Hand-over after the visit to a toy importer who supplies two supermarket chains. The chains reopen the price every spring, so he wants a design with cheap parts that he can buy from more than one source.

He wants a palm-sized folding quadcopter with cameras, sold as an outdoor toy at 200,000 a year. The ex-works aim is 14 US dollars for the aircraft with its battery. The handset and USB charging lead are his and are priced apart.

What it has to do:
- Fold, with propellers on, into his carry case: 100 × 100 × 50 mm inside. Anything a child can remove by hand may come off first and travel in the lid.
- Weigh no more than 65 g ready to fly, with everything fitted.
- Fly for 9 minutes (0.15 h) on a 3.7 V lithium supply, at a mean draw of 12 W. His charger is approved for that voltage.
- Film ahead, with the view set by hand anywhere from level to straight down, and give a second picture of the ground below.
- Hold its height. Answer a 2.4 GHz handset at 50 m and send pictures to a phone.
- Let a child take the battery out without tools for charging. It must not go in upside down.
- Fly square into a wall, from any side, without a propeller touching it.
- Take falls of 1 m onto hard ground as daily life.
- Meet EN 71-1 and EN 62115. A blocked propeller must not overheat anything.

About us: we mould plastics and assemble toys by hand. Two limits matter. Our moulds do not reliably fill walls under about 0.8 mm. There is no soldering on the assembly line, only at the electronics bench.

The designer's answer:

**What 9 minutes and 65 g ask of the rotors**

The pieces add up to about 57 g with propeller guards on. The specification carries 51 g as the nominal mass, but I size the flight for 57 g. Each rotor then lifts 57/4 = 14 gf in a hover. I want about 25 gf at full throttle, a ratio of 100/57 = 1.75, for climbing and gusts.

The flight needs 12 W × 0.15 h = 1.8 Wh. A 600 mAh cell holds 0.6 × 3.7 = 2.2 Wh, so it is emptied to about a fifth. A 500 mAh cell would have to be drained almost completely.

**Propeller and motor**

A large, slow propeller saves power. At a given thrust the ideal power goes as one over the diameter. Going from 54 mm to 45 mm raises the motors' share, about 10.7 W of the 12, by a fifth. The flight then falls to about 7.5 minutes, so I take 54 mm.

I estimate that a hover takes 0.75 mN·m at 17,500 rpm, or 1.4 W at each shaft, and full throttle 1.3 mN·m at 23,000 rpm. A 7 × 16 mm brushed coreless motor is rated at 0.8 mN·m and gives 1.6 for short bursts. It drives the propeller directly, and its own bushes are the only rotor bearings.

Two alternatives lose:
- Brushless motors would last longer, but each needs a three-phase driver where a brushed one needs a single transistor. The price aim rules them out.
- An 8.5 × 20 mm brushed motor weighs about 5 g against 2.65 g. Four of them bring the aircraft to about 66 g, and their fatter pods would collide when folded.

**Four arms in a 100 mm case**

The arms turn on vertical pivots, 58 mm apart along each flank, and fold toward each other through 125°. With 23 mm arms the folded motor axes stand 12 mm apart. The snap loops round the pods reach 5.7 mm from each axis, which leaves 0.6 mm. An arm of 23.4 mm would already touch.

Passing one pair of arms over the other would allow longer arms. But each pod carries its leg and stands 34 mm tall, so two levels need 68 mm in a 50 mm case.

The folded propellers sit side by side at 45°, 8.5 mm apart across blades at most 7.1 mm wide. Open arms sweep 35° from square, which puts the rotors about 85 mm apart each way.

**A hinge that stays open in flight**

Each arm turns on a 3.4 mm moulded post between two ears. A pivot screw pulls the upper ear onto the end of the post, so tightening it cannot lock the arm. A friction hinge set by that screw would loosen as the plastic creeps.

Instead a steel spring, compressed from 6 to 3 mm at about 1.5 N/mm, pushes the arm up with 4.6 N. Two ridges 0.3 mm high under the ear then sit in notches of the arm, open or folded. With 50° flanks, friction of 0.3 and a mean radius of 2.85 mm, they let go at 4.6 × tan 67° × 2.85 ≈ 31 mN·m. The rotor's reaction is 1.3 mN·m. But a wall at the nose or tail pushes about 50 mm from the pivot in the folding direction, so 31/50 = 0.6 N on a guard folds the arm.

Full thrust tries to rock the arm off the ear's boss with 0.25 N × 20.4 mm = 5 mN·m. The spring resists with 4.6 N × 2.6 mm = 12 mN·m.

**Arm halves, leads and air**

Each arm is split level into an upper half with the motor socket and a lower half with the leg. This gives a hollow beam from two simple moulds. The motor is pressed up against a lip, so thrust bears on solid plastic. The leg closes underneath with three snaps, and a rib, a spigot and three teeth stop the halves sliding on each other.

Each motor's two 0.8 mm leads run up a channel in the leg, through the beam and past the post. A fork in the shell then pinches them, so folding does not pull on the plug. Slots in pod and leg let cooling air through.

**Keeping propellers off the wall**

A full ring round each rotor would be heavier and harder to pack. I use a clip-on guard of two curved rails that reaches 44 mm from the rotor axis. Against a flat wall at the nose or tail the guards touch 3.6 mm before the blades, and at the sides about 12.5 mm before. They must be pulled off before folding.

**The body as a stack**

The battery slides into a tunnel in the belly from the tail. The flight board lies on posts above the tunnel's deck, and the switch on it sits under the top button. Filled lower corners refuse an inverted pack. A sprung tongue in the pack's lid latches in the deck, and pinching it against a ledge releases the pack.

The front camera's housing turns on two pins under the nose. Rubber rings on the pins are squeezed by 0.2 mm to hold the angle. A plain moulded pinch would depend on hundredths of a millimetre. The second camera looks down through the belly.

**Materials and tools at 200,000 a year**

Every plastic piece is injection moulded. Shells, arms, legs, camera parts and battery case are ABS, for stiffness and clean snaps. Propellers and guards are PP, which bends in a crash. Main walls are 0.9 to 1.05 mm. Left-handed and right-handed arms, legs and propellers are mirror images, so each pair shares one tool design. The lower shell and the camera yoke need slides.

**Electronics and bought parts**

The four-layer board drives each motor through one transistor and a current shunt. It holds a motor to 2.0 A, and cuts all four when one is blocked for half a second. It also carries the radio, an inertial sensor and a barometer for holding height. The chip aerial stands on a tab at the tail, clear of copper. Motors, cell, 3 mm lamps, 6 mm switch, connectors and the Wi-Fi video module with its two cameras are trade parts.

Peak draw is 4 × 2.0 A plus about 0.35 A, or 8.35 A. The cell gives 20 × 0.6 = 12 A, and the battery connector is rated at 9 A. A limit of 2.2 A would give the motors' full 1.6 mN·m, but its peak of 9.2 A would be over the connector's rating. At 2.0 A a motor gives about 1.45 mN·m. That is still above the 1.3 of full throttle, and costs a little punch when the rotors speed up.

**Order of assembly, and repair**

1. Press the motors into the arms and snap on the legs.
2. Close the camera housing round its yoke and screw the yoke into the lower shell.
3. Fit lamps, lower camera, battery plug and video module.
4. Drop springs and arms onto the posts.
5. Screw down the board and press in six plugs from above.
6. Add button and upper shell, and drive the four pivot screws.
7. Press on propellers and clip on guards.
8. Tape the cell into its case, fit its connector, weld the lid on by ultrasound and slide the pack in.

There are ten screws, of one diameter. Guards pull off by hand. An arm comes out once the upper shell is off and its motor is unplugged.

**Check against the brief**

- Carry case: met. It folds to 80 × 86 × 42 mm with propellers on and guards off. Open with guards it measures 164 × 146 × 52 mm; the 160 × 150 in the specification is nominal.
- 65 g: met by the estimate of 57 g, which is 6 g over the nominal 51 g. The board's chips come on top and must be weighed.
- 3.7 V: met. 9 minutes at 12 W: met by calculation, to be tested in the air. A mean of 12 W is not shown: a hover alone takes 3.2 A × 3.7 V = 11.8 W, so the draw with climbs must be worked out.
- View from level to straight down, and a ground picture: met; stops set the 90°.
- Height hold, 50 m range and phone pictures: provided for, to be tested.
- Battery out by hand, never upside down: met; the lid is 25.8 mm wide, the tunnel's floor about 23 mm.
- Flat wall from any side: missed at nose and tail beyond a gentle touch, as the arms fold at 0.6 N a guard. The hinge needs a lock for the open arm. In a fast hit the guards bend, and whether the blades stay clear is to be tested. Fingers and thin branches can still reach the blades, and that hazard stays open. Box and leaflet must warn to keep hands, hair and eyes away from them, and the EN 71-1 test must show whether the open guards are enough; if not, they must be closed in.
- 1 m falls: to be tested. A hard fall on one foot may break an arm. Its beam and post must be worked out for the fall's 0.56 J, and thickened if too weak.
- EN 71-1, EN 62115 and the heat of a blocked propeller: to be tested; the blocked-rotor cut-off serves the last two.
- Walls over 0.8 mm: met for the main walls. The blades thin to 0.8 mm at the tip with a 0.3 mm trailing edge. That edge misses the limit and must be thickened, unless a moulding test shows that it fills.
- No soldering on the line: met; soldered leads come from the bench.
- 14 dollars: not costed; the parts list must be priced before release. Brushed motors, trade parts, mirrored tools and plug-in leads serve it.
- More than one source: not shown. The lead plugs follow one Molex type; second makers must be found for them and for the video module.

Weak spots: a hover already takes 0.75 of the motors' rated 0.8 mN·m, so their temperature over a whole flight is to be tested. Full throttle exceeds that rating, so it is for bursts only. The arms' snap loops are only 3.2 mm long. Springing 0.25 mm over the barbs strains them by 1.5 × 1 × 0.25/3.2² = 3.7%, and ABS yields at 2 to 3%, so they must be made longer, then tested.

design.py (build123d, millimetres) builds the pieces and their assembly, and ends with product, the parts list, where each made piece names the folder of its shop programs. Its other words: bodies: what moves as one, the first standing still; joins: how the copies of a body hold; joints: a tree, each at 0 in the pose drawn; after: joints that move first; holds_by: the pair that keeps a setting, or hand, or load; stops: copies that meet at the end of a range; followers: pushed along until they touch; springs: their two ends; cables: drawn only; order: each copy with the way it comes from, and how far; show: about six seconds of the product at work; comes_out: pulls right out; limbs: a latch, tab or flap that bends as part of its piece; yearly: how many are made in a year; spec: the ratings, loads, sizes and flows of such a product; turn: leaves its place by turning; drives: what moves each axis; tools: tool points with their payload; balances: it walks, flies, swims or balances. Part 1 of 2:

FILE: design.py
"""G2 Mini: a palm-sized folding quadcopter with two cameras. The nose points to -y."""
from functools import cache
from math import acos, atan2, cos, degrees, hypot, radians, sin, sqrt, tan

from build123d import *


# ---- axes
PIVOT_X, PIVOT_Y = 23.5, 29  # the four fold pivots
ARM = 23  # pivot to rotor
SWEEP = 35  # an open arm, from square to the body
FOLD = 90 + SWEEP
TILT_Y, TILT_Z, TILT = -31.5, 14.6, 8  # the camera's axis, and how far down it is set
TILT_RANGE = 90

# ---- mouldings
WALL, DRAFT = 1.05, 1
SCREW_D, PILOT_D, CLEAR_D, HEAD_BORE = 1.4, 1.1, 1.6, 3  # thread-forming screws

# ---- body
SEAM, FRAME_TOP, TRAY_BOTTOM, BELLY_BOTTOM = 24.9, 31.3, 20.2, 10.3
FLANK, EAR_R, EAR_ROOT_Y, EAR_NECK, EAR_BEVEL = 15.2, 5, 16, (17.8, 31), 0.8
TAIL = (14.5, 32.8)
CROWN_Y, CROWN_Z, CROWN_R = 5, 35.2, 320  # the top is one arc from nose to tail
ROOF = [(34, 10, 0.6), (20, 11.6, 0.55), (5, 12.6, 0.45), (-10, 12.8, 0.33), (-25, 12, 0.22), (-35, 10.9, 0.15), (-44, 9.4, 0.12)]  # y, half width of the top panel, fall of the facet beside it
SPINE, SPINE_Z, SPINE_LEAN = [(13.7, 32.2), (14.45, 16), (14.5, -12)], 30, 15
SHOULDER = [(12, -5), (19.1, -13.9), (18, -33.3), (9.9, -41.6)]
NOSE_Y, NOSE_SEAM, NOSE_LEAN = -42.8, 30.6, 0.9
NOSE_STEP = (-33.9, -34.6)  # where the seam climbs to the nose: y at its foot and at its top
CHIN = ((-41.3, 27.2), (-34, TRAY_BOTTOM))  # the slope under the nose
BELLY_TOP_PLAN, BELLY_BOTTOM_PLAN = (15, -34.2, 28), (14.5, -27.7, 21.5)  # half width, front, rear
RECESS_X, RECESS_Y, RECESS_Z = 13, -24.7, 21.5  # the camera's place under the nose
WINDOW_X = 19.3  # inner end of the gap between the ears
CHEVRON_Y, CHEVRON_PITCH, CHEVRON = 9.4, 3.2, (3.6, 2.7)
BUTTON_Y, BUTTON_D = 1.7, 8
BUTTON_FLANGE, BUTTON_UNDER, BUTTON_PLAY, BUTTON_TRAVEL = 9.6, 0.2, 0.2, 0.25  # the play keeps the switch from being held down
SWITCH_W, SKIRT_PLAY, SKIRT_T, SKIRT_L = 6, 0.15, WALL, 1.8  # the button's skirt sits over the switch's case
NOSE_SLOT, NOSE_BLEND, TAIL_BLEND = (4, 1.4, 0.3), 0.4, 0.9  # the nick under the nose band, and the blends at the roof's ends
LAMP_X, LAMP_Z, LAMP_D, LAMP_SEAT = 13.4, 26, 3, -34
LAMP_PAD_X = (10.8, 15.3)  # a lamp's seat ends inboard of the upper shell's wall

# ---- fold hinge
ARM_BOTTOM, ARM_TOP, END_PLAY = 22.5, 27.9, 0.45  # the spring holds the arm up against the upper ear; it sinks to leave a notch
ROOT_R, BEAM, HEEL_R, HEEL_ANGLE, HEEL_END = 3.8, (7.2, 6.2), 4.9, 70, 8
POST_D, POST_BORES, POST_TOP, PIVOT_SEAT = 3.4, (3.52, 3.45), 28.8, 29.8  # the bores follow the post's draft
LUG_ANGLES, LUG_R = (75, 105), 5.1  # the lug that ends the fold
LEAD_SLOT = (3, 0.35)  # the root's wall is open behind this x and beyond this y, for the leads
SPRING_WIRE, SPRING_D, SPRING_COILS, SPRING_FREE, SPRING_L = 0.4, 4.8, 2, 6, 3  # it presses with 4.6 N
SPRING_Z, WELL_D, ROOT_FLOOR = TRAY_BOTTOM + 0.9, SPRING_D + 0.3, 1  # its seat in the lower ear, and its well in the root
RIDGE, RIDGE_H, RIDGE_CREST, RIDGE_SLOPE = (2.2, 3.5), 0.3, 0.3, 50  # under the upper ear; the arm leaves them at about 30 mN m
BEAM_KEY, BEAM_KEY_W, BEAM_KEY_PLAY = (4, 12.5), 1.1, 0.03  # the rib that keys the beam's halves together
LEAD_D, CLIP, CLIP_Z, CLIP_GAP = 0.8, (15.55, 21.4), 25.1, 1.5  # motor leads, and the fork that pinches each pair

# ---- pod, leg, propeller, guard
MOTOR_D, MOTOR_L, SHAFT_D, SHAFT_OUT, MOTOR_Z = 7, 16, 1, 5, 33  # coreless motor 716, ordered with leads of 70 and a plug
MOTOR_ROOM = 16.7  # such cans are up to 16.5 long
MOTOR_SEAT, MOTOR_PRESS, HUB_PRESS = 2.9, 0.09, 0.04  # the slotted length that grips the can, and the fits that the motor's maker asks for
POD_R, POD_TOP, POD_MOUTH = 4.6, 34.1, 4.4
VENT, POD_VENT_Z, LEG_VENT_Z = 1.2, 28.6, (5.3, 16.5)
LOOP_IN, LOOP_W, LOOP_WINDOW, LOOP_Z, LOOP_BAR, LOOP_CORNER = POD_R + 0.05, 4.5, 2.3, (21.7, 25.85), 1.05, 0.8
LOOP_T = 1
LOOP_ANGLES, BARB = (0, 90, -90), 0.25  # how far a loop springs out over its barb
POD_NOTCH, STUD_Z = 2.1, (26.4, 27.45)  # a notch behind each loop takes a tooth of the leg, and over it a stud of the guard
LEG_END, LEG_STEP, CHANNEL_Z, CHANNEL_OUT = 4.3, 2.4, 10.5, 5.55
HUB_R, HUB_Z, HUB_DIMPLE, BLADE_Z = 2.05, (34.4, 42), (1.2, 0.3), 38.4
# The blade by radius: width in plan, pitch angle, thickness. It is as thin as the mould fills
BLADE = [(1, 3.2, 26, 1.9), (2.8, 4, 26, 1.4), (5, 5.3, 25, 1.2), (9, 6.7, 22, 1.1), (14, 7.1, 19, 1.05), (19, 6.4, 16, 1), (23, 5, 14, 0.95), (25.8, 3.1, 13, 0.9), (27, 1.2, 12, 0.8)]
BLADE_EDGE, BLADE_NOSE = 0.3, 0.08  # a flat-bottomed aerofoil: its trailing edge, and the share of the chord that its nose takes below
RAIL_W, RAIL_H, RAIL_Y, RAIL_SPLAY, SPLAY_R = 1.7, 2.4, 6.3, 14, 5
GUARD_Z = LOOP_Z[1] + 0.05 + RAIL_H / 2
CATCH_Z = LOOP_Z[0] + LOOP_BAR + 0.05
GUARD_KNEE, GUARD_R, GUARD_ARC, GUARD_CORNER = 17, 25.7, 80, 2.6
COLLAR_R, COLLAR_WRAP, JAW_T, WEB_T, WEB_BLEND = POD_R - 0.05, 128, 1, 1.9, 0.9
TONGUE_DEPTH, STUD_DEPTH, STUD_RAMPS = 0.8, 0.5, (32, 45)  # the studs' slopes for clipping on and for pulling off

# ---- camera
BARREL_R, BARREL_X, CHEEK_R, CHEEK_X, CHEEK_GAP = 5.6, 8.6, 5.5, 12.8, 0.15
SNOUT = [(0, 17.2, 11.2, 0.9), (2, 17.1, 10.6, 1.4), (4, 17, 9.4, 1.9), (6.2, 16.9, 7.6, 2.2)]  # distance from the axis, width, height, corner
FACE, LENS_HOLE = 7.2, 3.7
BEZEL_T = 1.05
TRUNNION_D, TRUNNION_END, HOUSING_SCREW_X, HOUSING_SEAT = 2.1, 6.7, 4.8, 2.2
RING, RING_X, RING_SQUEEZE = (2, 1), 8.1, 0.2  # O-ring 2 x 1 on each trunnion gives the friction
SADDLE = (6.5, 7.9, 2.85)  # x, x and half height of the block that seats trunnion and ring
BRIDGE_Y, BRIDGE_Z = 5.2, -2.6  # from the tilt axis
YOKE_SCREW_X, YOKE_SCREW_Y, YOKE_SEAT = 10.7, 3.7, 21.2  # two screws from above
YOKE_PEG_D, YOKE_PEG_L, YOKE_PEG_Z, CHEEK_POCKET = 1.8, 1.6, 3.9, (-4.3, 2.4)  # two pegs find the recess wall first
SENSOR, SENSOR_L = 6, 5.5  # camera module

# ---- battery and boards
TUNNEL_Y, TUNNEL_X, TUNNEL_Z, TUNNEL_DRAFT = (-16.3, 34), (13.25, 13.7), (11.6, 23.5), 0.52
TUNNEL_KEY, MOUTH = (11.35, 14.6), (1.6, 0.4)  # the filled corners that refuse a pack upside down; length and depth of the lead-in
PACK_X, PACK_Z, PACK_FRONT, PACK_REAR = (11.2, 12.9), (11.7, 23.3), -16.2, ((28.6, 11.7), (32.6, 20))
PACK_WALL, LID_T, PACK_LEAD_IN = 0.9, 1, 0.4
CELL, CELL_Y, CELL_BOARD = (20, 42, 8.5), -14.9, 5.5  # pouch cell 852040, which is 42 long over its seal and protection board
TONGUE_W, TONGUE_Y, TONGUE_SLOT, TONGUE_T, TAB_W, TAB_END = 20, (21.5, 31.3), 1.05, 1.2, 9, 36.8
LATCH_Y, LATCH_H, LATCH_PLAY, LATCH_ROOM = 30.6, 1.35, 0.3, 1.6
GRIP_W, GRIP_Z, GRIP_RIDGE = 12, 20.2, 1  # a ledge under the tab: the two are pinched to draw the pack out
SKID, SKID_RAMP, SKIDS = (1.2, 3), 15, ((10.3, 18, 11.45), (12, 28, 23.75))  # x, y and z of the pads that take up the tunnel's draft
PLUG_Z, PLUG_W, PLUG_H, PLUG_L, PIN_PITCH, PIN_D = 19.7, 6, 3.8, 5.2, 2, 1
LOWER_CAMERA_Y = -20.52
VIDEO, VIDEO_Y, TAPE_T = (16, 22, 0.8), -20, 0.5
FLEX_X, FLEX_SOCKET = 3.6, (6.6, 2.6, 0.9)
BOARD_X, BOARD_Y, BOARD_Z, BOARD_T = 12.7, (-21, 24), 27.9, 0.8
BOARD_TOP = BOARD_Z + BOARD_T
AERIAL_TAB, AERIAL_TAB_R, AERIAL_CLEAR = (13, 3.1), 1, 6.5  # the chip aerial's tab, and the depth that it needs free of copper
BOARD_SCREWS, BOARD_PEGS, PEG_D = [(-10.2, -4.5), (10.2, 10)], [(10.2, -4.5), (-10.2, 10)], 1.4
BOARD_RESTS, REST_D = [(-12.4, 20), (12.4, 20)], 2.2  # they take the push on the rear motors' plugs
SWITCH_H, BAROMETER = 4.3, (-9.4, 3.4)
SUPPLY_PAD, SUPPLY_LEAD_D, PLUG_TAB_X = (11, -19.2), 1.3, 5
POLE_PITCH, SOCKET_Y, SOCKET_H, MATED_H = 1.2, (-2.5, 2), 1.4, 1.55  # Molex Pico-EZmate 78171, plugged from above; its leads leave toward -y
MOTOR_SOCKETS, VIDEO_SOCKET, LAMP_SOCKET = {-1: (7.1, -17.8), 1: (9.3, 20.8)}, (0, -17.8), (0, -11)
CELL_TAPE, VIDEO_TAPE, BAROMETER_FOAM, FOAM_CORNER = (16, 14, 0.3), (14, 9, TAPE_T), (5, 5, 5), 1

CORNERS = {"front left": (1, -1), "front right": (-1, -1), "rear left": (1, 1), "rear right": (-1, 1)}  # as the aircraft flies
BLADE_TURN = {"front left": 103, "front right": 93, "rear left": 156, "rear right": 34}
UP, DOWN, AFT, AHEAD = [0, 0, 1], [0, 0, -1], [0, 1, 0], [0, -1, 0]
BOTTOM, TOP = (Align.CENTER, Align.CENTER, Align.MIN), (Align.CENTER, Align.CENTER, Align.MAX)


def polar(r, angle, centre=(0, 0)):
    return centre[0] + r * cos(radians(angle)), centre[1] + r * sin(radians(angle))


def level(z):
    return Plane.XY.offset(z)


def across(y):
    """The upright plane at y, with x to the right and z up; its normal points to the nose."""
    return Plane.XZ.offset(-y)


def both_sides(half):
    return half + [(-x, y) for x, y in reversed(half)]


def outline(points):
    with BuildSketch() as sketch:
        with BuildLine():
            Polyline(*points, close=True)
        make_face()
    face = sketch.face()
    return face if face.normal_at().Z > 0 else -face


def sector(r0, r1, a0, a1, centre=(0, 0)):
    with BuildSketch() as sketch:
        with BuildLine():
            for r in (r0, r1):
                ThreePointArc(*[polar(r, a, centre) for a in (a0, (a0 + a1) / 2, a1)])
            for a in (a0, a1):
                Line(polar(r0, a, centre), polar(r1, a, centre))
        make_face()
    return sketch.face()


def inset(face, by):
    return Face(face.outer_wire().offset_2d(-by, kind=Kind.INTERSECTION)) if by else face


def drafted(face, z0, z1, angle=DRAFT):
    """A plan raised or sunk from z0 to z1, narrowing on its way."""
    way = (0, 0, 1 if z1 > z0 else -1)
    with BuildPart() as prism:
        extrude(Pos(0, 0, z0) * face, abs(z1 - z0), dir=way)
        draft([f for f in prism.faces() if abs(f.normal_at().Z) < 0.5], Plane((0, 0, z0), z_dir=way), angle)
    return prism.part


def slot(length, width):
    """A vent's plan, with cut corners."""
    with BuildSketch() as sketch:
        Rectangle(length, width)
        chamfer(sketch.vertices(), 0.6)
    return sketch.face()


def tapered(a, b):
    """A block between two level rectangles (x0, x1, half width in y, z)."""
    with BuildPart() as block:
        for x0, x1, half, z in (a, b):
            with BuildSketch(level(z)), Locations(((x0 + x1) / 2, 0)):
                Rectangle(x1 - x0, 2 * half)
        loft(ruled=True)
    return block.part


def groove(a, b):
    """Like tapered, but its sides open outward like the spokes of a wheel; half is taken at the motor's skin."""
    with BuildPart() as block:
        side = lambda x, half: half + 0.2 * (x - MOTOR_D / 2)
        loft([level(z) * outline([(x0, -side(x0, half)), (x1, -side(x1, half)), (x1, side(x1, half)), (x0, side(x0, half))]) for x0, x1, half, z in (a, b)], ruled=True)
    return block.part


def turned(points):
    """A body of revolution about z through (r, z)."""
    with BuildPart() as body:
        revolve(Plane.XZ * outline(points), Axis.Z)
    return body.part


def taper_pin(d, z0, z1, angle=0.6):
    """A post, or the core pin of a hole: d across at z0 and thinner toward z1."""
    return turned([(0, z0), (d / 2, z0), (d / 2 - abs(z1 - z0) * tan(radians(angle)), z1), (0, z1)])


def at_corners(shape):
    """A feature of the front left hinge, at all four hinges."""
    front = [shape, shape.mirror(Plane.YZ)]
    return front + [s.mirror(Plane.XZ) for s in front]


def crown(y):
    return CROWN_Z - CROWN_R + sqrt(CROWN_R**2 - (y - CROWN_Y) ** 2)


HINGE = (PIVOT_X, -PIVOT_Y)
PIVOTS = [(sx * PIVOT_X, sy * PIVOT_Y) for sx, sy in CORNERS.values()]
YOKE_SCREWS, YOKE_TOP = [(side * YOKE_SCREW_X, TILT_Y + YOKE_SCREW_Y) for side in (-1, 1)], TILT_Z + CHEEK_R - 0.03


def lamp_place(side):
    """The seat of a lamp's flange, with z along its beam."""
    return Location(Plane((side * LAMP_X, LAMP_SEAT, LAMP_Z), x_dir=(0, 0, 1), z_dir=(0, -1, 0)))


# ---------------------------------------------------------------- the body's skin


@cache
def frame_plan():
    """The flanks and the four ears."""
    centre = (PIVOT_X, PIVOT_Y)

    def tangent(point, way):
        dx, dy = point[0] - centre[0], point[1] - centre[1]
        return polar(EAR_R, degrees(atan2(dy, dx) + way * acos(EAR_R / hypot(dx, dy))), centre)

    root = (FLANK, EAR_ROOT_Y)
    with BuildSketch() as plan:
        with BuildLine():
            ear = [Line(root, tangent(root, 1)), ThreePointArc(tangent(root, 1), polar(EAR_R, SWEEP, centre), tangent(EAR_NECK, -1)), Line(tangent(EAR_NECK, -1), EAR_NECK)]
            mirror(ear, Plane.XZ)
            Line(root, (FLANK, -EAR_ROOT_Y))
            Line(EAR_NECK, TAIL)
            mirror(about=Plane.YZ)
            Line(TAIL, (-TAIL[0], TAIL[1]))
            Line((EAR_NECK[0], -EAR_NECK[1]), (-EAR_NECK[0], -EAR_NECK[1]))
        make_face()
    return plan.face()


def shoulder_plan(lean=0, side_lean=0):
    """The wide fore body; lean draws its nose back, side_lean its sides in."""
    a, b, c, d = SHOULDER
    half = [(a[0], a[1] - side_lean), (b[0] - side_lean, b[1]), (c[0] - side_lean, c[1] + sqrt(2) * lean - side_lean), (d[0] - 0.4 * lean, d[1] + lean)]
    with BuildSketch() as plan:
        with BuildLine():
            Polyline(*[(-x, y) for x, y in reversed(half)], *half)
            ThreePointArc(half[-1], (0, NOSE_Y + lean), (-half[-1][0], half[-1][1]))
        make_face()
    return plan.face()


@cache
def roof(wall):
    """The top panel and the facet at each side of it."""
    reach = 21
    with BuildPart() as body:
        loft([across(y) * outline(both_sides([(x - wall * (hypot(1, fall) - 1) / fall, crown(y) - wall), (reach, crown(y) - wall * hypot(1, fall) - (reach - x) * fall), (reach, 20)])) for y, x, fall in ROOF])
    return body.part


@cache
def upper_body(wall=0):
    """The outside of the upper shell, or the room that lies a wall inside it."""
    start = SEAM - bool(wall)
    with BuildPart() as body:
        add(drafted(inset(shoulder_plan(), wall), start, 36))
        add(drafted(inset(outline(both_sides(SPINE)), wall - 0.25 * bool(wall)), SPINE_Z - wall, 36, SPINE_LEAN))
        add(roof(wall), mode=Mode.INTERSECT)
        if not wall:
            top = [e for e in body.edges() if min(v.Z for v in e.vertices()) > NOSE_SEAM]
            fillet([e for e in top if e.center().Y < -35 and abs(e.tangent_at().X) > 0.5], NOSE_BLEND)
            fillet([e for e in body.edges() if min(v.Z for v in e.vertices()) > FRAME_TOP and e.center().Y > 30 and abs(e.tangent_at().X) > 0.5], TAIL_BLEND)
        frame = drafted(inset(frame_plan(), wall), start, FRAME_TOP - wall)
        add(frame if wall else frame.chamfer(EAR_BEVEL, None, frame.faces().sort_by(Axis.Z)[-1].edges()))
    return body.part


def nose_step(gap=0):
    """All that lies ahead of the step in the seam and under the lid's lip."""
    with BuildPart() as step:
        extrude(Plane.YZ * outline([(NOSE_STEP[0] + gap, SEAM - 1), (NOSE_STEP[1] + gap, NOSE_SEAM), (-50, NOSE_SEAM), (-50, SEAM - 1)]), 19.5, both=True)
    return step.part


def ear_window(z0, z1, relief=0):
    """The gap in which an arm swings; its first edge is the stop for the open arm, unless it is set back by an angle."""
    stop = -SWEEP - HEEL_ANGLE - relief
    return drafted(outline([polar(3, stop, HINGE), polar(9, stop, HINGE), (50, -38), (50, -17), (WINDOW_X, -17), (WINDOW_X, -PIVOT_Y)]), z0, z1)


def camera_recess(wall=0):
    with BuildPart() as recess:
        x, y = RECESS_X + wall + 0.15, RECESS_Y + wall + 0.15
        add(drafted(outline(both_sides([(x, y), (x, -50)])), 8, RECESS_Z + wall, 0.6))
    return recess.part


@cache
def lower_body(wall=0):
    """The outside of the lower shell, or the room that lies a wall inside it."""
    over = bool(wall)
    (chin_y, chin_z), (throat_y, throat_z) = CHIN
    with BuildPart() as body:
        loft([level(TRAY_BOTTOM) * inset(shoulder_plan(NOSE_LEAN, 0.2), wall), level(NOSE_SEAM + over) * inset(shoulder_plan(0.1, 0.02), wall)], ruled=True)
        slope = [(-50, chin_z + wall), (chin_y + 0.4 * wall, chin_z + wall), (throat_y + 0.4 * wall, throat_z + wall), (0, throat_z + wall), (0, 5), (-50, 5)]
        extrude(Plane.YZ * outline(slope), 25, both=True, mode=Mode.SUBTRACT)
        if not wall:
            extrude(Plane.YZ * outline([(NOSE_STEP[0] - 0.1, SEAM), (NOSE_STEP[1] - 0.1, NOSE_SEAM + 1), (0, NOSE_SEAM + 1), (0, SEAM)]), 25, both=True, mode=Mode.SUBTRACT)
        tray = drafted(inset(frame_plan(), wall), SEAM + over, TRAY_BOTTOM + wall)
        add(tray if wall else tray.chamfer(0.6, None, tray.faces().sort_by(Axis.Z)[0].edges()))
        plans = [inset(outline(both_sides([(x, rear), (x, front + 1.2), (x - 0.8, front)])), wall) for x, front, rear in (BELLY_BOTTOM_PLAN, BELLY_TOP_PLAN)]
        loft([level(BELLY_BOTTOM + wall) * plans[0], level(TRAY_BOTTOM + 0.7 + wall) * plans[1]], ruled=True)
        add(camera_recess(wall), mode=Mode.SUBTRACT)
    return body.part


# ---------------------------------------------------------------- shells


def upper_notches():
    """The open sides of the upper shell: arm gaps, the nose, and the status lamp's slot."""
    status = drafted(outline(both_sides([(1.8, 30), (1.8, 35)])), SEAM - 1, 29.8, 3)
    return [*at_corners(ear_window(SEAM - 1, ARM_TOP, 2)), nose_step(), status]


def upper_holes():
    """The screw counterbores and the button's hole."""
    screw = turned([(0, POST_TOP), (CLEAR_D / 2, POST_TOP), (CLEAR_D / 2, PIVOT_SEAT), (HEAD_BORE / 2, PIVOT_SEAT), (HEAD_BORE / 2 + 0.05, 32), (0, 32)])
    return [*[Pos(p) * screw for p in PIVOTS], Pos(0, BUTTON_Y) * taper_pin(BUTTON_D + 0.5, 36, crown(BUTTON_Y) - WALL - 0.1, 2)]


def ridges(span=RIDGE):
    """Two radial ridges that hang from the level of the arm's top."""
    crest, root = RIDGE_CREST / 2, RIDGE_CREST / 2 + RIDGE_H / tan(radians(RIDGE_SLOPE))
    with BuildPart() as pair:
        extrude(Plane.YZ.offset(span[0]) * outline(both_sides([(crest, ARM_TOP - RIDGE_H), (root, ARM_TOP)])), span[1] - span[0])
        mirror(about=Plane.YZ)
    return pair.part


def ear_ridges():
    """The detent of the front left hinge, on a rib at each side of the boss."""
    with BuildPart() as detent:
        add(tapered((RIDGE[0], EAR_R - WALL / 2, 0.55, ARM_TOP), (RIDGE[0], EAR_R - WALL / 2, 0.6, FRAME_TOP - WALL + 0.1)))
        mirror(about=Plane.YZ)
        add(ridges())
    return detent.part.moved(Location(HINGE, -SWEEP))


@cache
def make_upper_shell():
    with BuildPart() as shell:
        add(upper_body())
        add(upper_body(WALL), mode=Mode.SUBTRACT)
        add(upper_notches(), mode=Mode.SUBTRACT)
        with Locations(*PIVOTS):  # bosses, with a socket for the end of the post
            add(taper_pin(5.3, FRAME_TOP - WALL / 2, ARM_TOP, 1))
            add(turned([(0, ARM_TOP), (POST_D / 2 + 0.25, ARM_TOP), (POST_D / 2, ARM_TOP + 0.25), (POST_D / 2, POST_TOP), (0, POST_TOP)]), mode=Mode.SUBTRACT)
        add(at_corners(ear_ridges()))
        with Locations((0, NOSE_Y + 2.1, NOSE_SEAM + 0.6)):  # tab behind the nose wall
            Box(6, WALL, 1.9, align=TOP)
        add(upper_holes(), mode=Mode.SUBTRACT)
        for k in range(3):
            y = CHEVRON_Y + k * CHEVRON_PITCH
            add(drafted(outline([(-CHEVRON[0] / 2, y), (CHEVRON[0] / 2, y), (0, y + CHEVRON[1])]), crown(y) + 0.05, crown(y) - 0.35, 50), mode=Mode.SUBTRACT)
    return shell.part


def tunnel_growth(y):
    return (y - TUNNEL_Y[0]) * tan(radians(TUNNEL_DRAFT))


def battery_tunnel(end=TUNNEL_Y[1]):
    (floor, ceiling), (length, depth) = TUNNEL_Z, MOUTH
    with BuildPart() as tunnel:
        for y in (TUNNEL_Y[0], end):
            grow = tunnel_growth(y)
            with BuildSketch(across(y)):
                add(outline(both_sides([(TUNNEL_KEY[0] + grow / 2, floor - grow), (TUNNEL_X[0] + grow, TUNNEL_KEY[1]), (TUNNEL_X[1] + grow, ceiling + grow)])))
        loft(ruled=True)
        for edge, z, out, half in ((BELLY_BOTTOM_PLAN[2] + 0.5, floor, -1, TUNNEL_KEY[0]), (TAIL[1], ceiling, 1, PACK_X[1] + 0.3)):  # lead-ins at the mouth
            for y, flare in ((edge - length, -0.05), (edge, depth), (end, depth)):
                with BuildSketch(across(y)):
                    add(outline(both_sides([(half + (y - edge) * 0.01, z - out), (half + (y - edge) * 0.01, z + out * (tunnel_growth(y) + flare))])))
            loft(ruled=True)
    return tunnel.part


@cache
def lower_room(wall=WALL):
    """The nose, the bay ahead of the battery and the hollows of the ears."""
    with BuildPart() as room:
        add(lower_body(wall))
        x = FLANK - 0.1 - (WALL - wall)
        add(drafted(outline(both_sides([(x + 0.2, TUNNEL_Y[0] + 0.2), (x + 0.2, 40)])), 9, 33, 0.6), mode=Mode.SUBTRACT)
    return room.part


def lower_notches():
    """What is open from above: arm gaps, and the deck's windows for the plug, the latch and lightness."""
    windows = [(3.3, TUNNEL_Y[0] - 0.5, -12), (7.8, -7, 25), (TAB_W / 2 + 0.3, LATCH_Y - 3, LATCH_Y + LATCH_PLAY)]
    return [*at_corners(ear_window(SEAM + 1, ARM_BOTTOM - END_PLAY)), *[drafted(outline(both_sides([(x, y0), (x, y1)])), SEAM, TUNNEL_Z[1] - 0.2, 3) for x, y0, y1 in windows]]


def lower_holes():
    """What is open from below: the lower camera's window, the flex's window, the battery's vents and the yoke's screw holes."""
    flex = drafted(outline(both_sides([(3.5, TILT_Y + 0.5), (3.5, RECESS_Y - 1.2)])), RECESS_Z - 0.5, RECESS_Z + WALL, 3)
    vents = [Pos(0, y) * drafted(slot(19, 4.2), BELLY_BOTTOM - 0.5, TUNNEL_Z[0] + 0.1, 3) for y in range(-13, 18, 6)]
    screws = [Pos(spot) * taper_pin(CLEAR_D + 0.03, YOKE_TOP - 0.5, YOKE_SEAT) for spot in YOKE_SCREWS]
    return [Pos(0, LOWER_CAMERA_Y) * taper_pin(LENS_HOLE + 0.1, BELLY_BOTTOM - 0.5, BELLY_BOTTOM + WALL, 2), flex, *vents, *screws]


def lamp_hole(side, length=7):
    return lamp_place(side) * Solid.make_cylinder(LAMP_D / 2 + 0.05, length, level(-0.05))


def yoke_peg_holes(length=2):
    """Each is the tip of a stepped pin, whose shoulder forms the lead-in."""
    r = YOKE_PEG_D / 2 + 0.05
    pin = turned([(0, WALL + 0.2), (r, WALL + 0.2), (r, 0.3), (r + 0.45, -0.15), (r + 0.45 + 0.01 * length, -length), (0, -length)])
    return [Pos(0, RECESS_Y) * along_y(pin, x, TILT_Z + YOKE_PEG_Z) for x, _ in YOKE_SCREWS]


def yoke_counterbores():
    return [Pos(spot) * taper_pin(HEAD_BORE + 0.05, RECESS_Z + WALL + 0.1, YOKE_SEAT, 1) for spot in YOKE_SCREWS]


@cache
def pivot_post():
    """The post of the front left hinge, the rib that catches the root's tail in a landing, and the rib that ends the fold."""
    floor = TRAY_BOTTOM + WALL / 2
    with BuildPart() as post:
        add(taper_pin(POST_D, floor, POST_TOP, 0.5))
        chamfer(post.edges().sort_by(Axis.Z)[-1], 0.25)
        add(drafted(sector(ROOT_R - 1, ROOT_R + 0.05, 150, 200), floor, ARM_BOTTOM - END_PLAY, 0.5))
        add(drafted(sector(ROOT_R + 0.2, EAR_R + 0.1, LUG_ANGLES[1] + FOLD, LUG_ANGLES[1] + FOLD + 22), floor, SEAM, 0.5))
    return post.part.moved(Location(HINGE, -SWEEP))


def lead_clip():
    """The fork at the front left hinge that keeps the pull of folding off the motor's plug."""
    top = CLIP_Z + 1.8
    with BuildPart() as clip:
        add(tapered((-0.62, 0.62, 1.95, TRAY_BOTTOM + WALL / 2), (-0.55, 0.55, 1.88, top)))
        with Locations((0, 0, CLIP_Z)):
            Box(3, CLIP_GAP, 3, align=BOTTOM, mode=Mode.SUBTRACT)
    return clip.part.moved(Pos(CLIP[0], -CLIP[1]))


@cache
def make_lower_shell():
    with BuildPart() as shell:
        add(lower_body())
        add(lower_room(), mode=Mode.SUBTRACT)
        # bulkhead and ribs: the lower camera's pocket, and the slot for the battery plug
        floor, face = BELLY_BOTTOM + WALL / 2, TUNNEL_Y[0]
        add(drafted(outline(both_sides([(7, face + 0.8), (7, face - 1.15)])), floor, SEAM, 0.5))
        add(battery_tunnel(), mode=Mode.SUBTRACT)
        for side in (-1, 1):
            x = side * (SENSOR / 2 + 0.7)
            add(drafted(outline([(x - 0.55, RECESS_Y + 0.6), (x + 0.55, RECESS_Y + 0.6), (x + 0.55, face - 0.5), (x - 0.55, face - 0.5)]), floor, PLUG_Z - 1, 0.5))
            with Locations((side * (SENSOR / 2 + 1.25), face - 2.8)):  # takes the push on the plug's flange
                add(tapered((-1.1, 1.1, 0.65, floor), (-0.97, 0.97, 0.52, SEAM)))
        with Locations((0, face - 0.5, PLUG_Z - PLUG_H / 2)):
            add(tapered((-PLUG_W / 2 - 0.1, PLUG_W / 2 + 0.1, 1, 0), (-PLUG_W / 2 - 0.2, PLUG_W / 2 + 0.2, 1, 8)), mode=Mode.SUBTRACT)
        with Locations((0, face - 1.6, PLUG_Z - PLUG_H / 2)):
            add(tapered((-5.5, 5.5, 0.58, 0), (-5.6, 5.6, 0.66, 8)), mode=Mode.SUBTRACT)
        add(lower_notches(), mode=Mode.SUBTRACT)
        with Locations(*[(x, y, SPRING_Z) for x, y in PIVOTS]):  # the springs' seats
            Cylinder(WELL_D / 2, 1, align=BOTTOM, mode=Mode.SUBTRACT)
        add(at_corners(pivot_post()) + at_corners(lead_clip()))
        with Locations(*PIVOTS):
            add(taper_pin(PILOT_D + 0.04, POST_TOP, PIVOT_SEAT - 5.8, 0.5), mode=Mode.SUBTRACT)
        # posts of the flight board, lips along the flanks and rests for the video module
        with Locations(*BOARD_SCREWS, *BOARD_PEGS):
            add(taper_pin(3.2, SEAM - 0.3, BOARD_Z, 1))
        with Locations(*BOARD_RESTS):
            add(taper_pin(REST_D, SEAM - 0.3, BOARD_Z, 1))
        with Locations(*BOARD_SCREWS):
            add(taper_pin(PILOT_D + 0.04, BOARD_Z, TUNNEL_Z[1], 0.5), mode=Mode.SUBTRACT)
        with Locations(*BOARD_PEGS):
            add(turned([(0, BOARD_Z), (PEG_D / 2, BOARD_Z), (PEG_D / 2, BOARD_TOP), (PEG_D / 2 - 0.3, BOARD_TOP + 0.4), (0, BOARD_TOP + 0.4)]))
        with Locations((0, 4, SEAM)), GridLocations(2 * (FLANK - WALL - 0.1) - WALL, 0, 2, 1):
            Box(WALL, 18, 1, align=BOTTOM)
        with Locations((0, TILT_Y + 3, RECESS_Z + WALL / 2)), GridLocations(VIDEO[0] - 3, 0, 2, 1):
            add(tapered((-0.5, 0.5, 2, 0), (-0.45, 0.45, 1.95, SEAM + TAPE_T - RECESS_Z - WALL / 2)))
        for side in (-1, 1):  # seats for the lamps' flanges
            x0, x1 = sorted(side * x for x in LAMP_PAD_X)
            pad = Pos(0, LAMP_SEAT - 3) * tapered((x0, x1, 3.05, TRAY_BOTTOM), (x0 + 0.1, x1 - 0.1, 2.97, LAMP_Z + 2.6))
            add(pad & lower_body(WALL / 2))
            add(lamp_hole(side), mode=Mode.SUBTRACT)
            x0, x1, y0, y1 = side * (BARREL_X + CHEEK_GAP), side * (RECESS_X + 0.5), TILT_Y + YOKE_SCREW_Y - 2.3, RECESS_Y + 0.5  # pads for the yoke
            add(drafted(outline([(x0, y0), (x1, y0), (x1, y1), (x0, y1)]), RECESS_Z + 0.1, YOKE_TOP))
        length, width, depth = NOSE_SLOT
        with Locations((0, CHIN[0][0] - width / 2)):
            add(tapered((-length / 2 - 0.1, length / 2 + 0.1, width / 2 + 0.5, CHIN[0][1] - 1), (-length / 2, length / 2, width / 2 + 0.1, CHIN[0][1] + depth)), mode=Mode.SUBTRACT)
        add(lower_holes() + yoke_peg_holes() + yoke_counterbores(), mode=Mode.SUBTRACT)
    return shell.part


def make_power_button():
    top, under = crown(BUTTON_Y) - BOARD_TOP - SWITCH_H, crown(BUTTON_Y - BUTTON_FLANGE / 2) - WALL - BOARD_TOP - SWITCH_H - BUTTON_PLAY
    with BuildPart() as button:
        with BuildSketch(level(-BUTTON_UNDER)):  # flange
            RectangleRounded(BUTTON_FLANGE, BUTTON_FLANGE, 1.5)
        extrude(amount=under + BUTTON_UNDER)
        inside = SWITCH_W + 2 * SKIRT_PLAY
        with BuildSketch(level(-BUTTON_UNDER)):  # skirt
            RectangleRounded(inside + 2 * SKIRT_T, inside + 2 * SKIRT_T, SKIRT_T)
            Rectangle(inside, inside, mode=Mode.SUBTRACT)
        extrude(amount=BUTTON_UNDER - SKIRT_L)
        chamfer(button.faces().sort_by(Axis.Z)[0].inner_wires()[0].edges(), 0.3)
        Cylinder(BUTTON_D / 2 - WALL, 1, align=TOP, mode=Mode.SUBTRACT)
        add(taper_pin(BUTTON_D, under, top, 2))
        chamfer(button.edges().sort_by(Axis.Z)[-1], 0.3)
        with BuildSketch():  # cored round the stem
            Circle(BUTTON_D / 2 - WALL)
            Circle(1.3, mode=Mode.SUBTRACT)
        extrude(amount=top - WALL - 0.2, mode=Mode.SUBTRACT)
        with BuildSketch(level(top)):  # the moulded power sign
            add(sector(1.75, 2.35, 120, 420))
            with Locations((0, 1.4)):
                Rectangle(0.6, 2.6)
        extrude(amount=-0.2, mode=Mode.SUBTRACT)
    return button.part


# ---------------------------------------------------------------- arms; origin under the pivot, x toward the rotor


def arm_plan():
    with BuildSketch() as plan:
        Circle(ROOT_R)
        add(outline([(0, BEAM[0] / 2), (0, 0), polar(HEEL_R, -HEEL_ANGLE), (HEEL_END, 0.2 - BEAM[0] / 2), (ARM - 2, -BEAM[1] / 2), (ARM - 2, BEAM[1] / 2)]))
    return plan.face()


def lead_way(end):
    """The hollow of the root and the beam."""
    with BuildSketch() as way:
        Circle(ROOT_R - WALL)
        root, tip = (width / 2 - WALL for width in BEAM)
        add(outline([(0, root - 0.4), (0, 0.4 - root), (4, -root - 0.3), (HEEL_END, 0.2 - root), (end, -tip), (end, tip), (4, root - 0.2)]))
    return way.face()


def round_pod(shape, angles):
    return [Location((ARM, 0), a) * shape for a in angles]


def pod_vents():
    return round_pod(groove((MOTOR_D / 2 - 0.1, 6, VENT / 2, POD_VENT_Z), (MOTOR_D / 2 - 0.5, 6, VENT / 2 + 0.08, POD_TOP + 0.5)), (0, 120, -120))


def loop_windows():
    return round_pod(tapered((POD_R, 7, LOOP_WINDOW / 2, LOOP_Z[0] + LOOP_BAR), (POD_R, 7, LOOP_WINDOW / 2 + 0.05, LOOP_Z[1] + 0.5)), LOOP_ANGLES)


def pod_notches():
    return round_pod(tapered((3, POD_R + 0.02, POD_NOTCH / 2 + 0.03, SEAM), (3, POD_R - 0.02, POD_NOTCH / 2, STUD_Z[1] + 0.05)), LOOP_ANGLES)


def snap_loop():
    """One loop before its window is cut, with the block that it hangs from."""
    out, half, waist = LOOP_IN + LOOP_T, LOOP_W / 2, LOOP_Z[0] + LOOP_CORNER
    with BuildPart() as loop:
        add(tapered((LOOP_IN, out + 0.04, half, LOOP_Z[0]), (LOOP_IN, out + 0.04, half, waist + 0.01)))
        fillet(loop.edges().filter_by(Axis.X).group_by(Axis.Z)[0], LOOP_CORNER)
        add(tapered((LOOP_IN, out + 0.04, half, waist + 0.01), (LOOP_IN, out, half - 0.05, LOOP_Z[1])))
        add(tapered((3.8, LOOP_IN + 0.2, half - 0.05, SEAM), (3.8, LOOP_IN + 0.2, half - 0.05, LOOP_Z[1])))
    return loop.part


def arm_room():
    with BuildPart() as room:
        add(drafted(lead_way(ARM - 2), SEAM, ARM_TOP - WALL))
        x, y = LEAD_SLOT
        add(drafted(outline([(x, y), (x, EAR_R), (-EAR_R, EAR_R), (-EAR_R, y)]), SEAM, ARM_TOP - WALL, 3))
        bore = (MOTOR_D - MOTOR_PRESS) / 2
        with Locations((ARM, 0)):
            add(turned([(0, SEAM), (bore + 0.1, SEAM), (bore + 0.03, MOTOR_Z - MOTOR_SEAT - 0.1), (bore, MOTOR_Z - MOTOR_SEAT), (bore, MOTOR_Z), (0, MOTOR_Z)]))
    return room.part


@cache
def make_arm_a():
    """Upper half of the beam, with the motor's socket."""
    with BuildPart() as arm:
        add(drafted(arm_plan(), SEAM, ARM_TOP))
        chamfer(arm.faces().sort_by(Axis.Z)[-1].edges(), 0.3)
        with Locations((ARM, 0)):
            add(taper_pin(2 * POD_R, SEAM, POD_TOP))
        chamfer(arm.faces().sort_by(Axis.Z)[-1].edges(), 0.25)
        add(round_pod(snap_loop(), LOOP_ANGLES))
        add([arm_room(), *pod_vents(), *loop_windows(), *pod_notches()], mode=Mode.SUBTRACT)
        (x0, x1), half, tip = BEAM_KEY, BEAM_KEY_W / 2, ARM_BOTTOM + WALL + 0.1
        add(tapered((x0, x1, half + 0.03, ARM_TOP - WALL / 2), (x0, x1, half, tip + 0.25)))
        add(tapered((x0, x1, half, tip + 0.25), (x0 + 0.25, x1 - 0.25, half - 0.1, tip)))
        for turn in (0, -FOLD):  # notches for the open and the folded arm
            add(Rot(0, 0, turn) * ridges((1.2, RIDGE[1] + 0.35)), mode=Mode.SUBTRACT)
        with Locations((0, 0, ARM_TOP)):
            Hole(POST_BORES[1] / 2, 2)
        with Locations((ARM, 0, POD_TOP)):
            Hole(POD_MOUTH / 2, 2)
    return arm.part


def make_arm_b():
    return mirror(make_arm_a(), Plane.XZ)


def leg_vents(outer):
    """Each slot is the sum of a groove in the outside and a groove in the bore."""
    (z0, z1), r0, r1 = LEG_VENT_Z, 2.8, 3.45
    r = lambda z: r0 + (r1 - r0) * (z - z0) / (z1 - z0)
    if outer:
        return round_pod(groove((r(LEG_END - 0.1), 6, VENT / 2 + 0.08, LEG_END - 0.1), (r1, 6, VENT / 2 - 0.04, z1)), (0, 120, -120))
    return round_pod(groove((1.5, r0, VENT / 2 - 0.08, z0), (1.5, r(z1 + 0.6), VENT / 2 + 0.04, z1 + 0.6)), (0, 120, -120))


def leg_room():
    seat = MOTOR_Z - MOTOR_ROOM
    with BuildPart() as room:
        with BuildSketch(Plane.XZ.shift_origin((ARM, 0, 0))):
            with BuildLine():
                Polyline((3.2, seat), (MOTOR_D / 2 + 0.06, seat), (MOTOR_D / 2 + 0.13, SEAM), (0, SEAM), (0, 1), (0.75, 1), (0.8, LEG_STEP + WALL), (1.3, LEG_STEP + WALL), (1.35, LEG_VENT_Z[0]), (2.25, LEG_VENT_Z[0]))
                ThreePointArc((2.25, LEG_VENT_Z[0]), (2.85, CHANNEL_Z), (3.2, seat))
            make_face()
        revolve(axis=Axis((ARM, 0, 0), (0, 0, 1)))
        add(drafted(lead_way(ARM - 2), SEAM, ARM_BOTTOM + WALL))
        x = ARM - CHANNEL_OUT + WALL
        add(tapered((x + 0.15, ARM - 2, LEAD_D + 0.1, CHANNEL_Z + 2), (x, ARM - 2, LEAD_D + 0.23, SEAM)))
        add(leg_vents(False))
    return room.part


def spring_well():
    r, top = WELL_D / 2, SPRING_Z + SPRING_L
    return turned([(0, ARM_BOTTOM), (r + 0.2, ARM_BOTTOM), (r + 0.02, ARM_BOTTOM + 0.3), (r, top), (0, top)])


@cache
def make_leg_a():
    """Lower half of the beam, with the leg."""
    with BuildPart() as leg:
        with BuildSketch(Plane.XZ.shift_origin((ARM, 0, 0))):
            with BuildLine():
                knee = (POD_R - 0.075, MOTOR_Z - MOTOR_L)
                Polyline(knee, (POD_R, SEAM), (0, SEAM), (0, 0), (1.45, 0), (1.75, 0.3), (1.8, LEG_STEP), (2.25, LEG_STEP), (2.35, LEG_END), (3.1, LEG_END))
                ThreePointArc((3.1, LEG_END), (3.85, CHANNEL_Z), knee)
            make_face()
        revolve(axis=Axis((ARM, 0, 0), (0, 0, 1)))
        add(drafted(arm_plan(), SEAM, ARM_BOTTOM))
        add(drafted(sector(ROOT_R - 0.5, LUG_R, *LUG_ANGLES), SEAM, ARM_BOTTOM))
        x = ARM - CHANNEL_OUT  # the channel for the leads
        add(tapered((x + 0.15, ARM - 2, 1.9, CHANNEL_Z + 1.3), (x, ARM - 2, 2.05, ARM_BOTTOM + 0.5)))
        add(tapered((x + 1.8, ARM - 2, 1.3, CHANNEL_Z - 0.2), (x + 0.15, ARM - 2, 1.9, CHANNEL_Z + 1.3)))
        add(round_pod(tapered((4, LOOP_IN + BARB, LOOP_WINDOW / 2 - 0.15, CATCH_Z), (4, POD_R - 0.1, LOOP_WINDOW / 2 - 0.2, SEAM - 0.2)), LOOP_ANGLES))  # barbs
        add([leg_room(), *leg_vents(True)], mode=Mode.SUBTRACT)
        half = POD_NOTCH / 2 - 0.05
        cross = Location((ARM, 0), -90) * outline(both_sides([(6, -half), (6, half), (half, half), (half, 6)]))
        with BuildSketch(level(SEAM)):  # a tooth for each of the pod's notches
            with Locations((ARM, 0)):
                Circle(POD_R - 0.01)
                Circle(MOTOR_D / 2 + 0.13, mode=Mode.SUBTRACT)
            add(cross, mode=Mode.INTERSECT)
        extrude(amount=LOOP_Z[1] - SEAM)
        chamfer([e for e in leg.edges().group_by(Axis.Z)[-1] if e.geom_type == GeomType.LINE], 0.2)
        with BuildSketch(level(SEAM)):  # the root is filled, and two cross walls seat the ends of the arm's key
            with Locations(((BEAM_KEY[0] + WALL - ROOT_R) / 2, 0)):
                Rectangle(BEAM_KEY[0] + WALL + ROOT_R, 2 * EAR_R)
            with Locations((BEAM_KEY[1], 0)):
                Rectangle(2 * WALL, 2 * EAR_R)
            add(inset(arm_plan(), WALL / 2), mode=Mode.INTERSECT)
        extrude(amount=ARM_BOTTOM + WALL / 2 - SEAM)
        with Locations((sum(BEAM_KEY) / 2, 0, ARM_BOTTOM + WALL)):
            Box(BEAM_KEY[1] - BEAM_KEY[0] + 2 * BEAM_KEY_PLAY, BEAM_KEY_W + 4 * BEAM_KEY_PLAY, 2, align=BOTTOM, mode=Mode.SUBTRACT)
        top, spigot = SPRING_Z + SPRING_L + ROOT_FLOOR, ROOT_R - WALL - 0.07  # the spigot centres the upper half
        add(turned([(0, SEAM), (spigot, SEAM), (spigot - 0.05, top), (0, top)]))
        add(spring_well(), mode=Mode.SUBTRACT)
        with Locations((0, 0, top)):
            Hole(POST_BORES[0] / 2, 2)
    return leg.part


def make_leg_b():
    return mirror(make_leg_a(), Plane.XZ)


def make_fold_spring():
    """A coil spring round the post."""
    with BuildPart() as spring:
        Cylinder(SPRING_D / 2, SPRING_L, align=BOTTOM)
        Cylinder(SPRING_D / 2 - SPRING_WIRE, SPRING_L, align=BOTTOM, mode=Mode.SUBTRACT)
    return spring.part


# ---------------------------------------------------------------- propellers and guards; origin under the rotor


def blade_section(r, width, pitch, thickness):
    edge = BLADE_EDGE / 2
    back = thickness - edge

    def on_chord(share, height):
        y = (0.5 - share) * width
        return y, y * tan(radians(pitch)) + height

    with BuildSketch(Plane.YZ.offset(r).shift_origin((r, 0, BLADE_Z))) as section:
        with BuildLine():
            Bezier(on_chord(0, 0), on_chord(0, 1.3 * back), on_chord(0.7, 1.36 * back), on_chord(1, edge))
            Polyline(on_chord(1, edge), on_chord(1, -edge), on_chord(BLADE_NOSE, -edge))
            Bezier(on_chord(BLADE_NOSE, -edge), on_chord(0, -edge), on_chord(0, 0))
        make_face()
    return section.sketch.face()


@cache
def make_propeller_ccw():
    z0, z1 = HUB_Z
    with BuildPart() as propeller:
        add(turned([(0, z0), (HUB_R - 0.08, z0), (HUB_R, BLADE_Z - 1.3), (HUB_R, BLADE_Z + 1.3), (HUB_R - 0.06, z1), (0, z1)]))
        fillet(propeller.edges().sort_by(Axis.Z)[-1], 1)
        with Locations((0, 0, z1)):  # the gate is sunk in this dimple
            Hole(HUB_DIMPLE[0] / 2, HUB_DIMPLE[1])
        blade = Solid.make_loft([blade_section(*row).outer_wire() for row in BLADE])
        with PolarLocations(0, 2):
            add(blade)
        bore = (SHAFT_D - HUB_PRESS) / 2  # presses on the motor's 1 mm shaft
        add(turned([(0, z0), (bore + 0.3, z0), (bore, z0 + 0.3), (bore, MOTOR_Z + SHAFT_OUT), (0, MOTOR_Z + SHAFT_OUT)]), mode=Mode.SUBTRACT)
    return propeller.part


def make_propeller_cw():
    return mirror(make_propeller_ccw(), Plane.XZ)


GUARD_AXIS = Axis((GUARD_KNEE, 0, GUARD_Z + GUARD_R), (0, -1, 0))


def web_plan():
    """The arc between the rails, blended into each of them."""
    along_rail = lambda back, inward: polar(back, 180 + RAIL_SPLAY, polar(SPLAY_R - inward, 90 + RAIL_SPLAY, (GUARD_KNEE, RAIL_Y - SPLAY_R)))
    with BuildSketch() as plan:
        add(outline([along_rail(back, inward) for back, inward in ((13, 0), (9.2, 0), (9.2, RAIL_W / 2 - 0.2), (13, RAIL_W / 2 - 0.2))]))
        mirror(about=Plane.XZ)
        add(sector(3, COLLAR_R + WEB_T, -30, 30))
        fillet([v for v in plan.vertices() if abs(hypot(v.X, v.Y) - COLLAR_R - WEB_T) < 0.01 and abs(v.Y) < 3], WEB_BLEND)
    return plan.face()

def make_guard():
    """Two rails that curve up round the blade tip; they keep their section to the top."""
    with BuildSketch() as rail:
        w, h = RAIL_W / 2, RAIL_H / 2
        add(outline(both_sides([(w - 0.15, -h), (w, 0), (w - 0.15, h)])))
        fillet([v for v in rail.vertices() if abs(v.Y) > 0.1], 0.45)
    knee = Plane.YZ.offset(GUARD_KNEE).shift_origin((GUARD_KNEE, RAIL_Y, GUARD_Z)) * rail.face()
    splay = Axis((GUARD_KNEE, RAIL_Y - SPLAY_R, 0), (0, 0, 1))
    corner = Axis((GUARD_KNEE, RAIL_Y - GUARD_CORNER, GUARD_Z), (0, 0, -1))
    with BuildPart() as guard:
        revolve(knee, GUARD_AXIS, GUARD_ARC)
        revolve(knee, splay, RAIL_SPLAY)
        extrude(knee.rotate(splay, RAIL_SPLAY), GUARD_KNEE - 3.6, dir=(*polar(1, 180 + RAIL_SPLAY), 0))
        tip = [Solid.revolve(knee, 90, corner), Solid.extrude(knee.rotate(corner, 90), (0, GUARD_CORNER - RAIL_Y, 0))]
        add([part.rotate(GUARD_AXIS, GUARD_ARC) for part in tip])
        mirror(about=Plane.XZ)
        with BuildSketch(level(GUARD_Z)) as collar:  # two jaws that spring round the pod, and the web between the rails
            add(sector(3, COLLAR_R + JAW_T, -COLLAR_WRAP, COLLAR_WRAP))
            add(web_plan())
            fillet([v for v in collar.vertices() if v.X < 0 and hypot(v.X, v.Y) > COLLAR_R], 0.5)
        extrude(amount=RAIL_H / 2 - 0.02, both=True)
        with Locations((0, 0, GUARD_Z)):
            Cylinder(COLLAR_R, 2 * RAIL_H, mode=Mode.SUBTRACT)
        with BuildSketch(level(STUD_Z[0])):  # a tongue and two studs in the pod's notches
            half, tip = POD_NOTCH / 2 - 0.05, COLLAR_R - STUD_DEPTH
            on, off = ((STUD_DEPTH - 0.1) / tan(radians(a)) for a in STUD_RAMPS)
            add(outline([(-half, POD_R + 0.3), (-half, COLLAR_R - 0.1), (on - half, tip), (half - off, tip), (half, COLLAR_R - 0.1), (half, POD_R + 0.3)]))
            tip = COLLAR_R - TONGUE_DEPTH
            add(outline([(POD_R + 0.3, 0), (POD_R + 0.3, half), (tip + 0.25, half), (tip, half - 0.25), (tip, 0)]))
            mirror(about=Plane.XZ)
        extrude(amount=STUD_Z[1] - STUD_Z[0])
    return guard.part


# ---------------------------------------------------------------- camera; origin on the tilt axis, looking to -y


def along_y(shape, x=0, z=0):
    """A shape that was built along z, laid along y."""
    return Pos(x, 0, z) * Rot(-90, 0, 0) * shape


def snout(wall=0):
    with BuildPart() as body:
        for ahead, width, height, corner in SNOUT:
            with BuildSketch(across(-ahead)):
                RectangleRounded(width - 2 * wall, height - 2.2 * wall, max(corner - wall, 0.3))
        loft()
        if wall:
            with Locations((0, -SNOUT[-1][0], 0)):
                Box(20, 1.2 * wall, 12, mode=Mode.SUBTRACT)
    return body.part


def trunnion_seats():
    bore, pocket, step = TRUNNION_D / 2 + 0.1, TRUNNION_D / 2 + RING[1] - RING_SQUEEZE, RING_X - RING[1] / 2 - 0.1
    return [Solid.make_cylinder(r, 3, Plane((side * x, 0, 0), z_dir=(side, 0, 0))) for side in (-1, 1) for r, x in ((bore, SADDLE[0]), (pocket, step))]


def saddles(depth):
    """They rise from depth to the split, along y."""
    x0, x1, half = SADDLE
    saddle = along_y(tapered((x0, x1, half, 0), (x0 - 0.07, x1 + 0.07, half + 0.07, depth)))
    return [saddle, saddle.mirror(Plane.YZ)]


def face_plan(by=0):
    with BuildSketch() as plan:
        RectangleRounded(SNOUT[-1][1] - 2 * by, SNOUT[-1][2] - 2 * by, SNOUT[-1][3] - by)
    return plan.face()


LENS_SEAT = -SNOUT[-1][0] + 0.6 * WALL


def make_camera_front():
    with BuildPart() as front:
        add(snout())
        extrude(across(-SNOUT[-1][0]) * face_plan(BEZEL_T + 0.1), FACE - 0.3 - SNOUT[-1][0])  # the dark panel, round which the bezel sits
        with Locations((0, 0, -BRIDGE_Y)):  # meets the yoke's bridge when looking straight down
            Box(6, 3.6, 0.6, align=(Align.CENTER, Align.MAX, Align.MIN))
        add(snout(WALL), mode=Mode.SUBTRACT)
        add(saddles(LENS_SEAT - 0.1))
        for side in (-1, 1):  # screw bosses, which also flank the camera
            with BuildSketch(across(LENS_SEAT - 0.3)), Locations((side * (SENSOR / 2 + BARREL_X - 0.4) / 2, 0)):
                RectangleRounded(BARREL_X - 0.5 - SENSOR / 2, 3.1, 0.8)
            extrude(amount=LENS_SEAT - 0.3, taper=0.6)
            add(along_y(taper_pin(PILOT_D + 0.04, 0, -4), side * HOUSING_SCREW_X), mode=Mode.SUBTRACT)
        add([*trunnion_seats(), along_y(taper_pin(LENS_HOLE + 0.1, -FACE, LENS_SEAT + 0.1, 2))], mode=Mode.SUBTRACT)
    return front.part


def barrel(wall=0):
    with BuildPart() as body:
        with BuildSketch(Plane.YZ):
            Circle(BARREL_R - wall)
        extrude(amount=BARREL_X, both=True)
        with BuildSketch(across(0)):
            RectangleRounded(2 * (BARREL_X - wall), 2 * BARREL_R + 0.3 - wall, SNOUT[0][3])
        extrude(amount=-BARREL_R - 1, taper=DRAFT, mode=Mode.INTERSECT)
    return body.part


def camera_back_holes():
    screw = turned([(0, 0), (CLEAR_D / 2, 0), (CLEAR_D / 2, HOUSING_SEAT), (HEAD_BORE / 2, HOUSING_SEAT), (HEAD_BORE / 2 + 0.08, 7), (0, 7)])
    flex = tapered((-2.4, 2.4, 0.5, 2.9), (-2.6, 2.6, 0.65, 7))
    return [along_y(screw, -HOUSING_SCREW_X), along_y(screw, HOUSING_SCREW_X), along_y(flex, 0, 2.5)]


def make_camera_back():
    """Hidden under the nose."""
    with BuildPart() as back:
        add([along_y(taper_pin(4.9, 6, 0), side * HOUSING_SCREW_X) for side in (-1, 1)])
        add(saddles(6))
        for side in (-1, 1):
            add(along_y(tapered((-3.5, 3.5, 0.46, -0.8), (-3.5, 3.5, 0.48, 0)), 0, side * (BARREL_R - 1.72)))  # lips that enter the front half
            add(along_y(tapered((-3.5, 3.5, 0.48, 0), (-3.6, 3.6, 0.53, 3.5)), 0, side * (BARREL_R - 1.72)))
        add(along_y(taper_pin(1.8, BARREL_R, LENS_SEAT + SENSOR_L + 0.05), 0, -0.5))  # holds the camera on its seat
        with BuildPart(mode=Mode.PRIVATE) as skin:
            add(barrel(WALL / 2))
            Box(12, 2, 10)
        add(skin.part, mode=Mode.INTERSECT)
        add(barrel() - barrel(WALL))
        with Locations((0, 4.4, BRIDGE_Z)), GridLocations(2 * HOUSING_SCREW_X, 0, 2, 1):  # meet the yoke's bridge when looking level
            Box(4.5, 1.7, 0.95, align=(Align.CENTER, Align.MIN, Align.MIN))
        add(camera_back_holes() + trunnion_seats(), mode=Mode.SUBTRACT)
    return back.part


def make_camera_bezel():
    with BuildPart() as bezel:
        extrude(across(-SNOUT[-1][0]) * face_plan(), FACE - SNOUT[-1][0])
        extrude(across(-SNOUT[-1][0]) * face_plan(BEZEL_T), 2, mode=Mode.SUBTRACT)
        chamfer(bezel.faces().sort_by(Axis.Y)[0].edges(), 0.2)
    return bezel.part


YOKE_BACK = RECESS_Y - TILT_Y


def cheek_pockets():
    x0, x1 = BARREL_X + CHEEK_GAP + WALL + 0.1, CHEEK_X - WALL - 0.1
    with BuildPart() as pocket:
        with BuildSketch(across(YOKE_BACK)), Locations(((x0 + x1) / 2, sum(CHEEK_POCKET) / 2)):
            Rectangle(x1 - x0, CHEEK_POCKET[1] - CHEEK_POCKET[0])
        extrude(amount=YOKE_BACK + CHEEK_R, taper=0.6)
        with BuildSketch(Plane.YZ), Locations((YOKE_BACK - 1, 0)):
            SlotCenterToCenter(2 * YOKE_BACK - 2, 2 * CHEEK_R - 2.4)
        extrude(amount=CHEEK_X, mode=Mode.INTERSECT)
        mirror(about=Plane.YZ)
    return pocket.part


def yoke_pilots():
    return [Pos(side * YOKE_SCREW_X, YOKE_SCREW_Y) * taper_pin(PILOT_D + 0.04, CHEEK_R + 0.1, CHEEK_POCKET[1] - 0.1) for side in (-1, 1)]


def make_camera_yoke():
    x0 = BARREL_X + CHEEK_GAP
    with BuildPart() as yoke:
        with BuildSketch(across(0)), Locations(((x0 + CHEEK_X) / 2, 0)):
            Rectangle(CHEEK_X - x0, 2 * CHEEK_R + 1)
        extrude(amount=YOKE_BACK, both=True, taper=0.6)
        with BuildSketch(Plane.YZ):
            with BuildLine():
                ThreePointArc((0, CHEEK_R), (-CHEEK_R, 0), (0, -CHEEK_R))
                Polyline((0, -CHEEK_R), (YOKE_BACK, 0.1 - CHEEK_R), (YOKE_BACK, CHEEK_R - 0.1), (0, CHEEK_R))
            make_face()
        extrude(amount=CHEEK_X + 1, mode=Mode.INTERSECT)
        fillet([e for e in yoke.edges() if e.center().X > CHEEK_X - 0.3 and e.center().Y < YOKE_BACK - 0.1 and abs(e.length - 2 * CHEEK_R) > 0.1], 1.2)
        with Locations(Plane.YZ.offset(TRUNNION_END)):  # trunnion
            Cylinder(TRUNNION_D / 2, 3, align=BOTTOM)
        chamfer(yoke.faces().sort_by(Axis.X)[0].edges(), 0.3)
        r, end = YOKE_PEG_D / 2, YOKE_BACK + YOKE_PEG_L  # peg
        add(along_y(turned([(0, YOKE_BACK), (r, YOKE_BACK), (r, end - 0.4), (r - 0.3, end), (0, end)]), YOKE_SCREW_X, YOKE_PEG_Z))
        with Locations((0, BRIDGE_Y, BRIDGE_Z)):  # bridge
            Box(x0 + 0.5, YOKE_BACK - BRIDGE_Y, CHEEK_R + BRIDGE_Z - 0.15, align=(Align.MIN, Align.MIN, Align.MAX))
        mirror(about=Plane.YZ)
        add([cheek_pockets(), *yoke_pilots()], mode=Mode.SUBTRACT)
    return yoke.part


# ---------------------------------------------------------------- battery pack

LID_Z = PACK_Z[1] - LID_T
SOCKET_L = 5


def pack_body(wall=0):
    (y0, z0), (y1, z1) = PACK_REAR
    floor, lean = z0 + wall, (y1 - y0) / (z1 - z0)
    with BuildPart() as body:
        front, back = PACK_FRONT + wall, wall * hypot(1, lean)
        extrude(Plane.YZ * outline([(front, LID_Z), (front + 0.11, floor), (y0 - back + wall * lean, floor), (y1 - back, z1), (y1 - back + 0.03, LID_Z)]), 15, both=True)
        low, high = (x - 1.02 * wall for x in PACK_X)
        extrude(across(0) * outline(both_sides([(low, z0), (high, LID_Z)])), 40, both=True, mode=Mode.INTERSECT)
        if not wall:
            chamfer(body.faces().sort_by(Axis.Y)[0].edges().sort_by(Axis.Z)[:3], PACK_LEAD_IN)
    return body.part
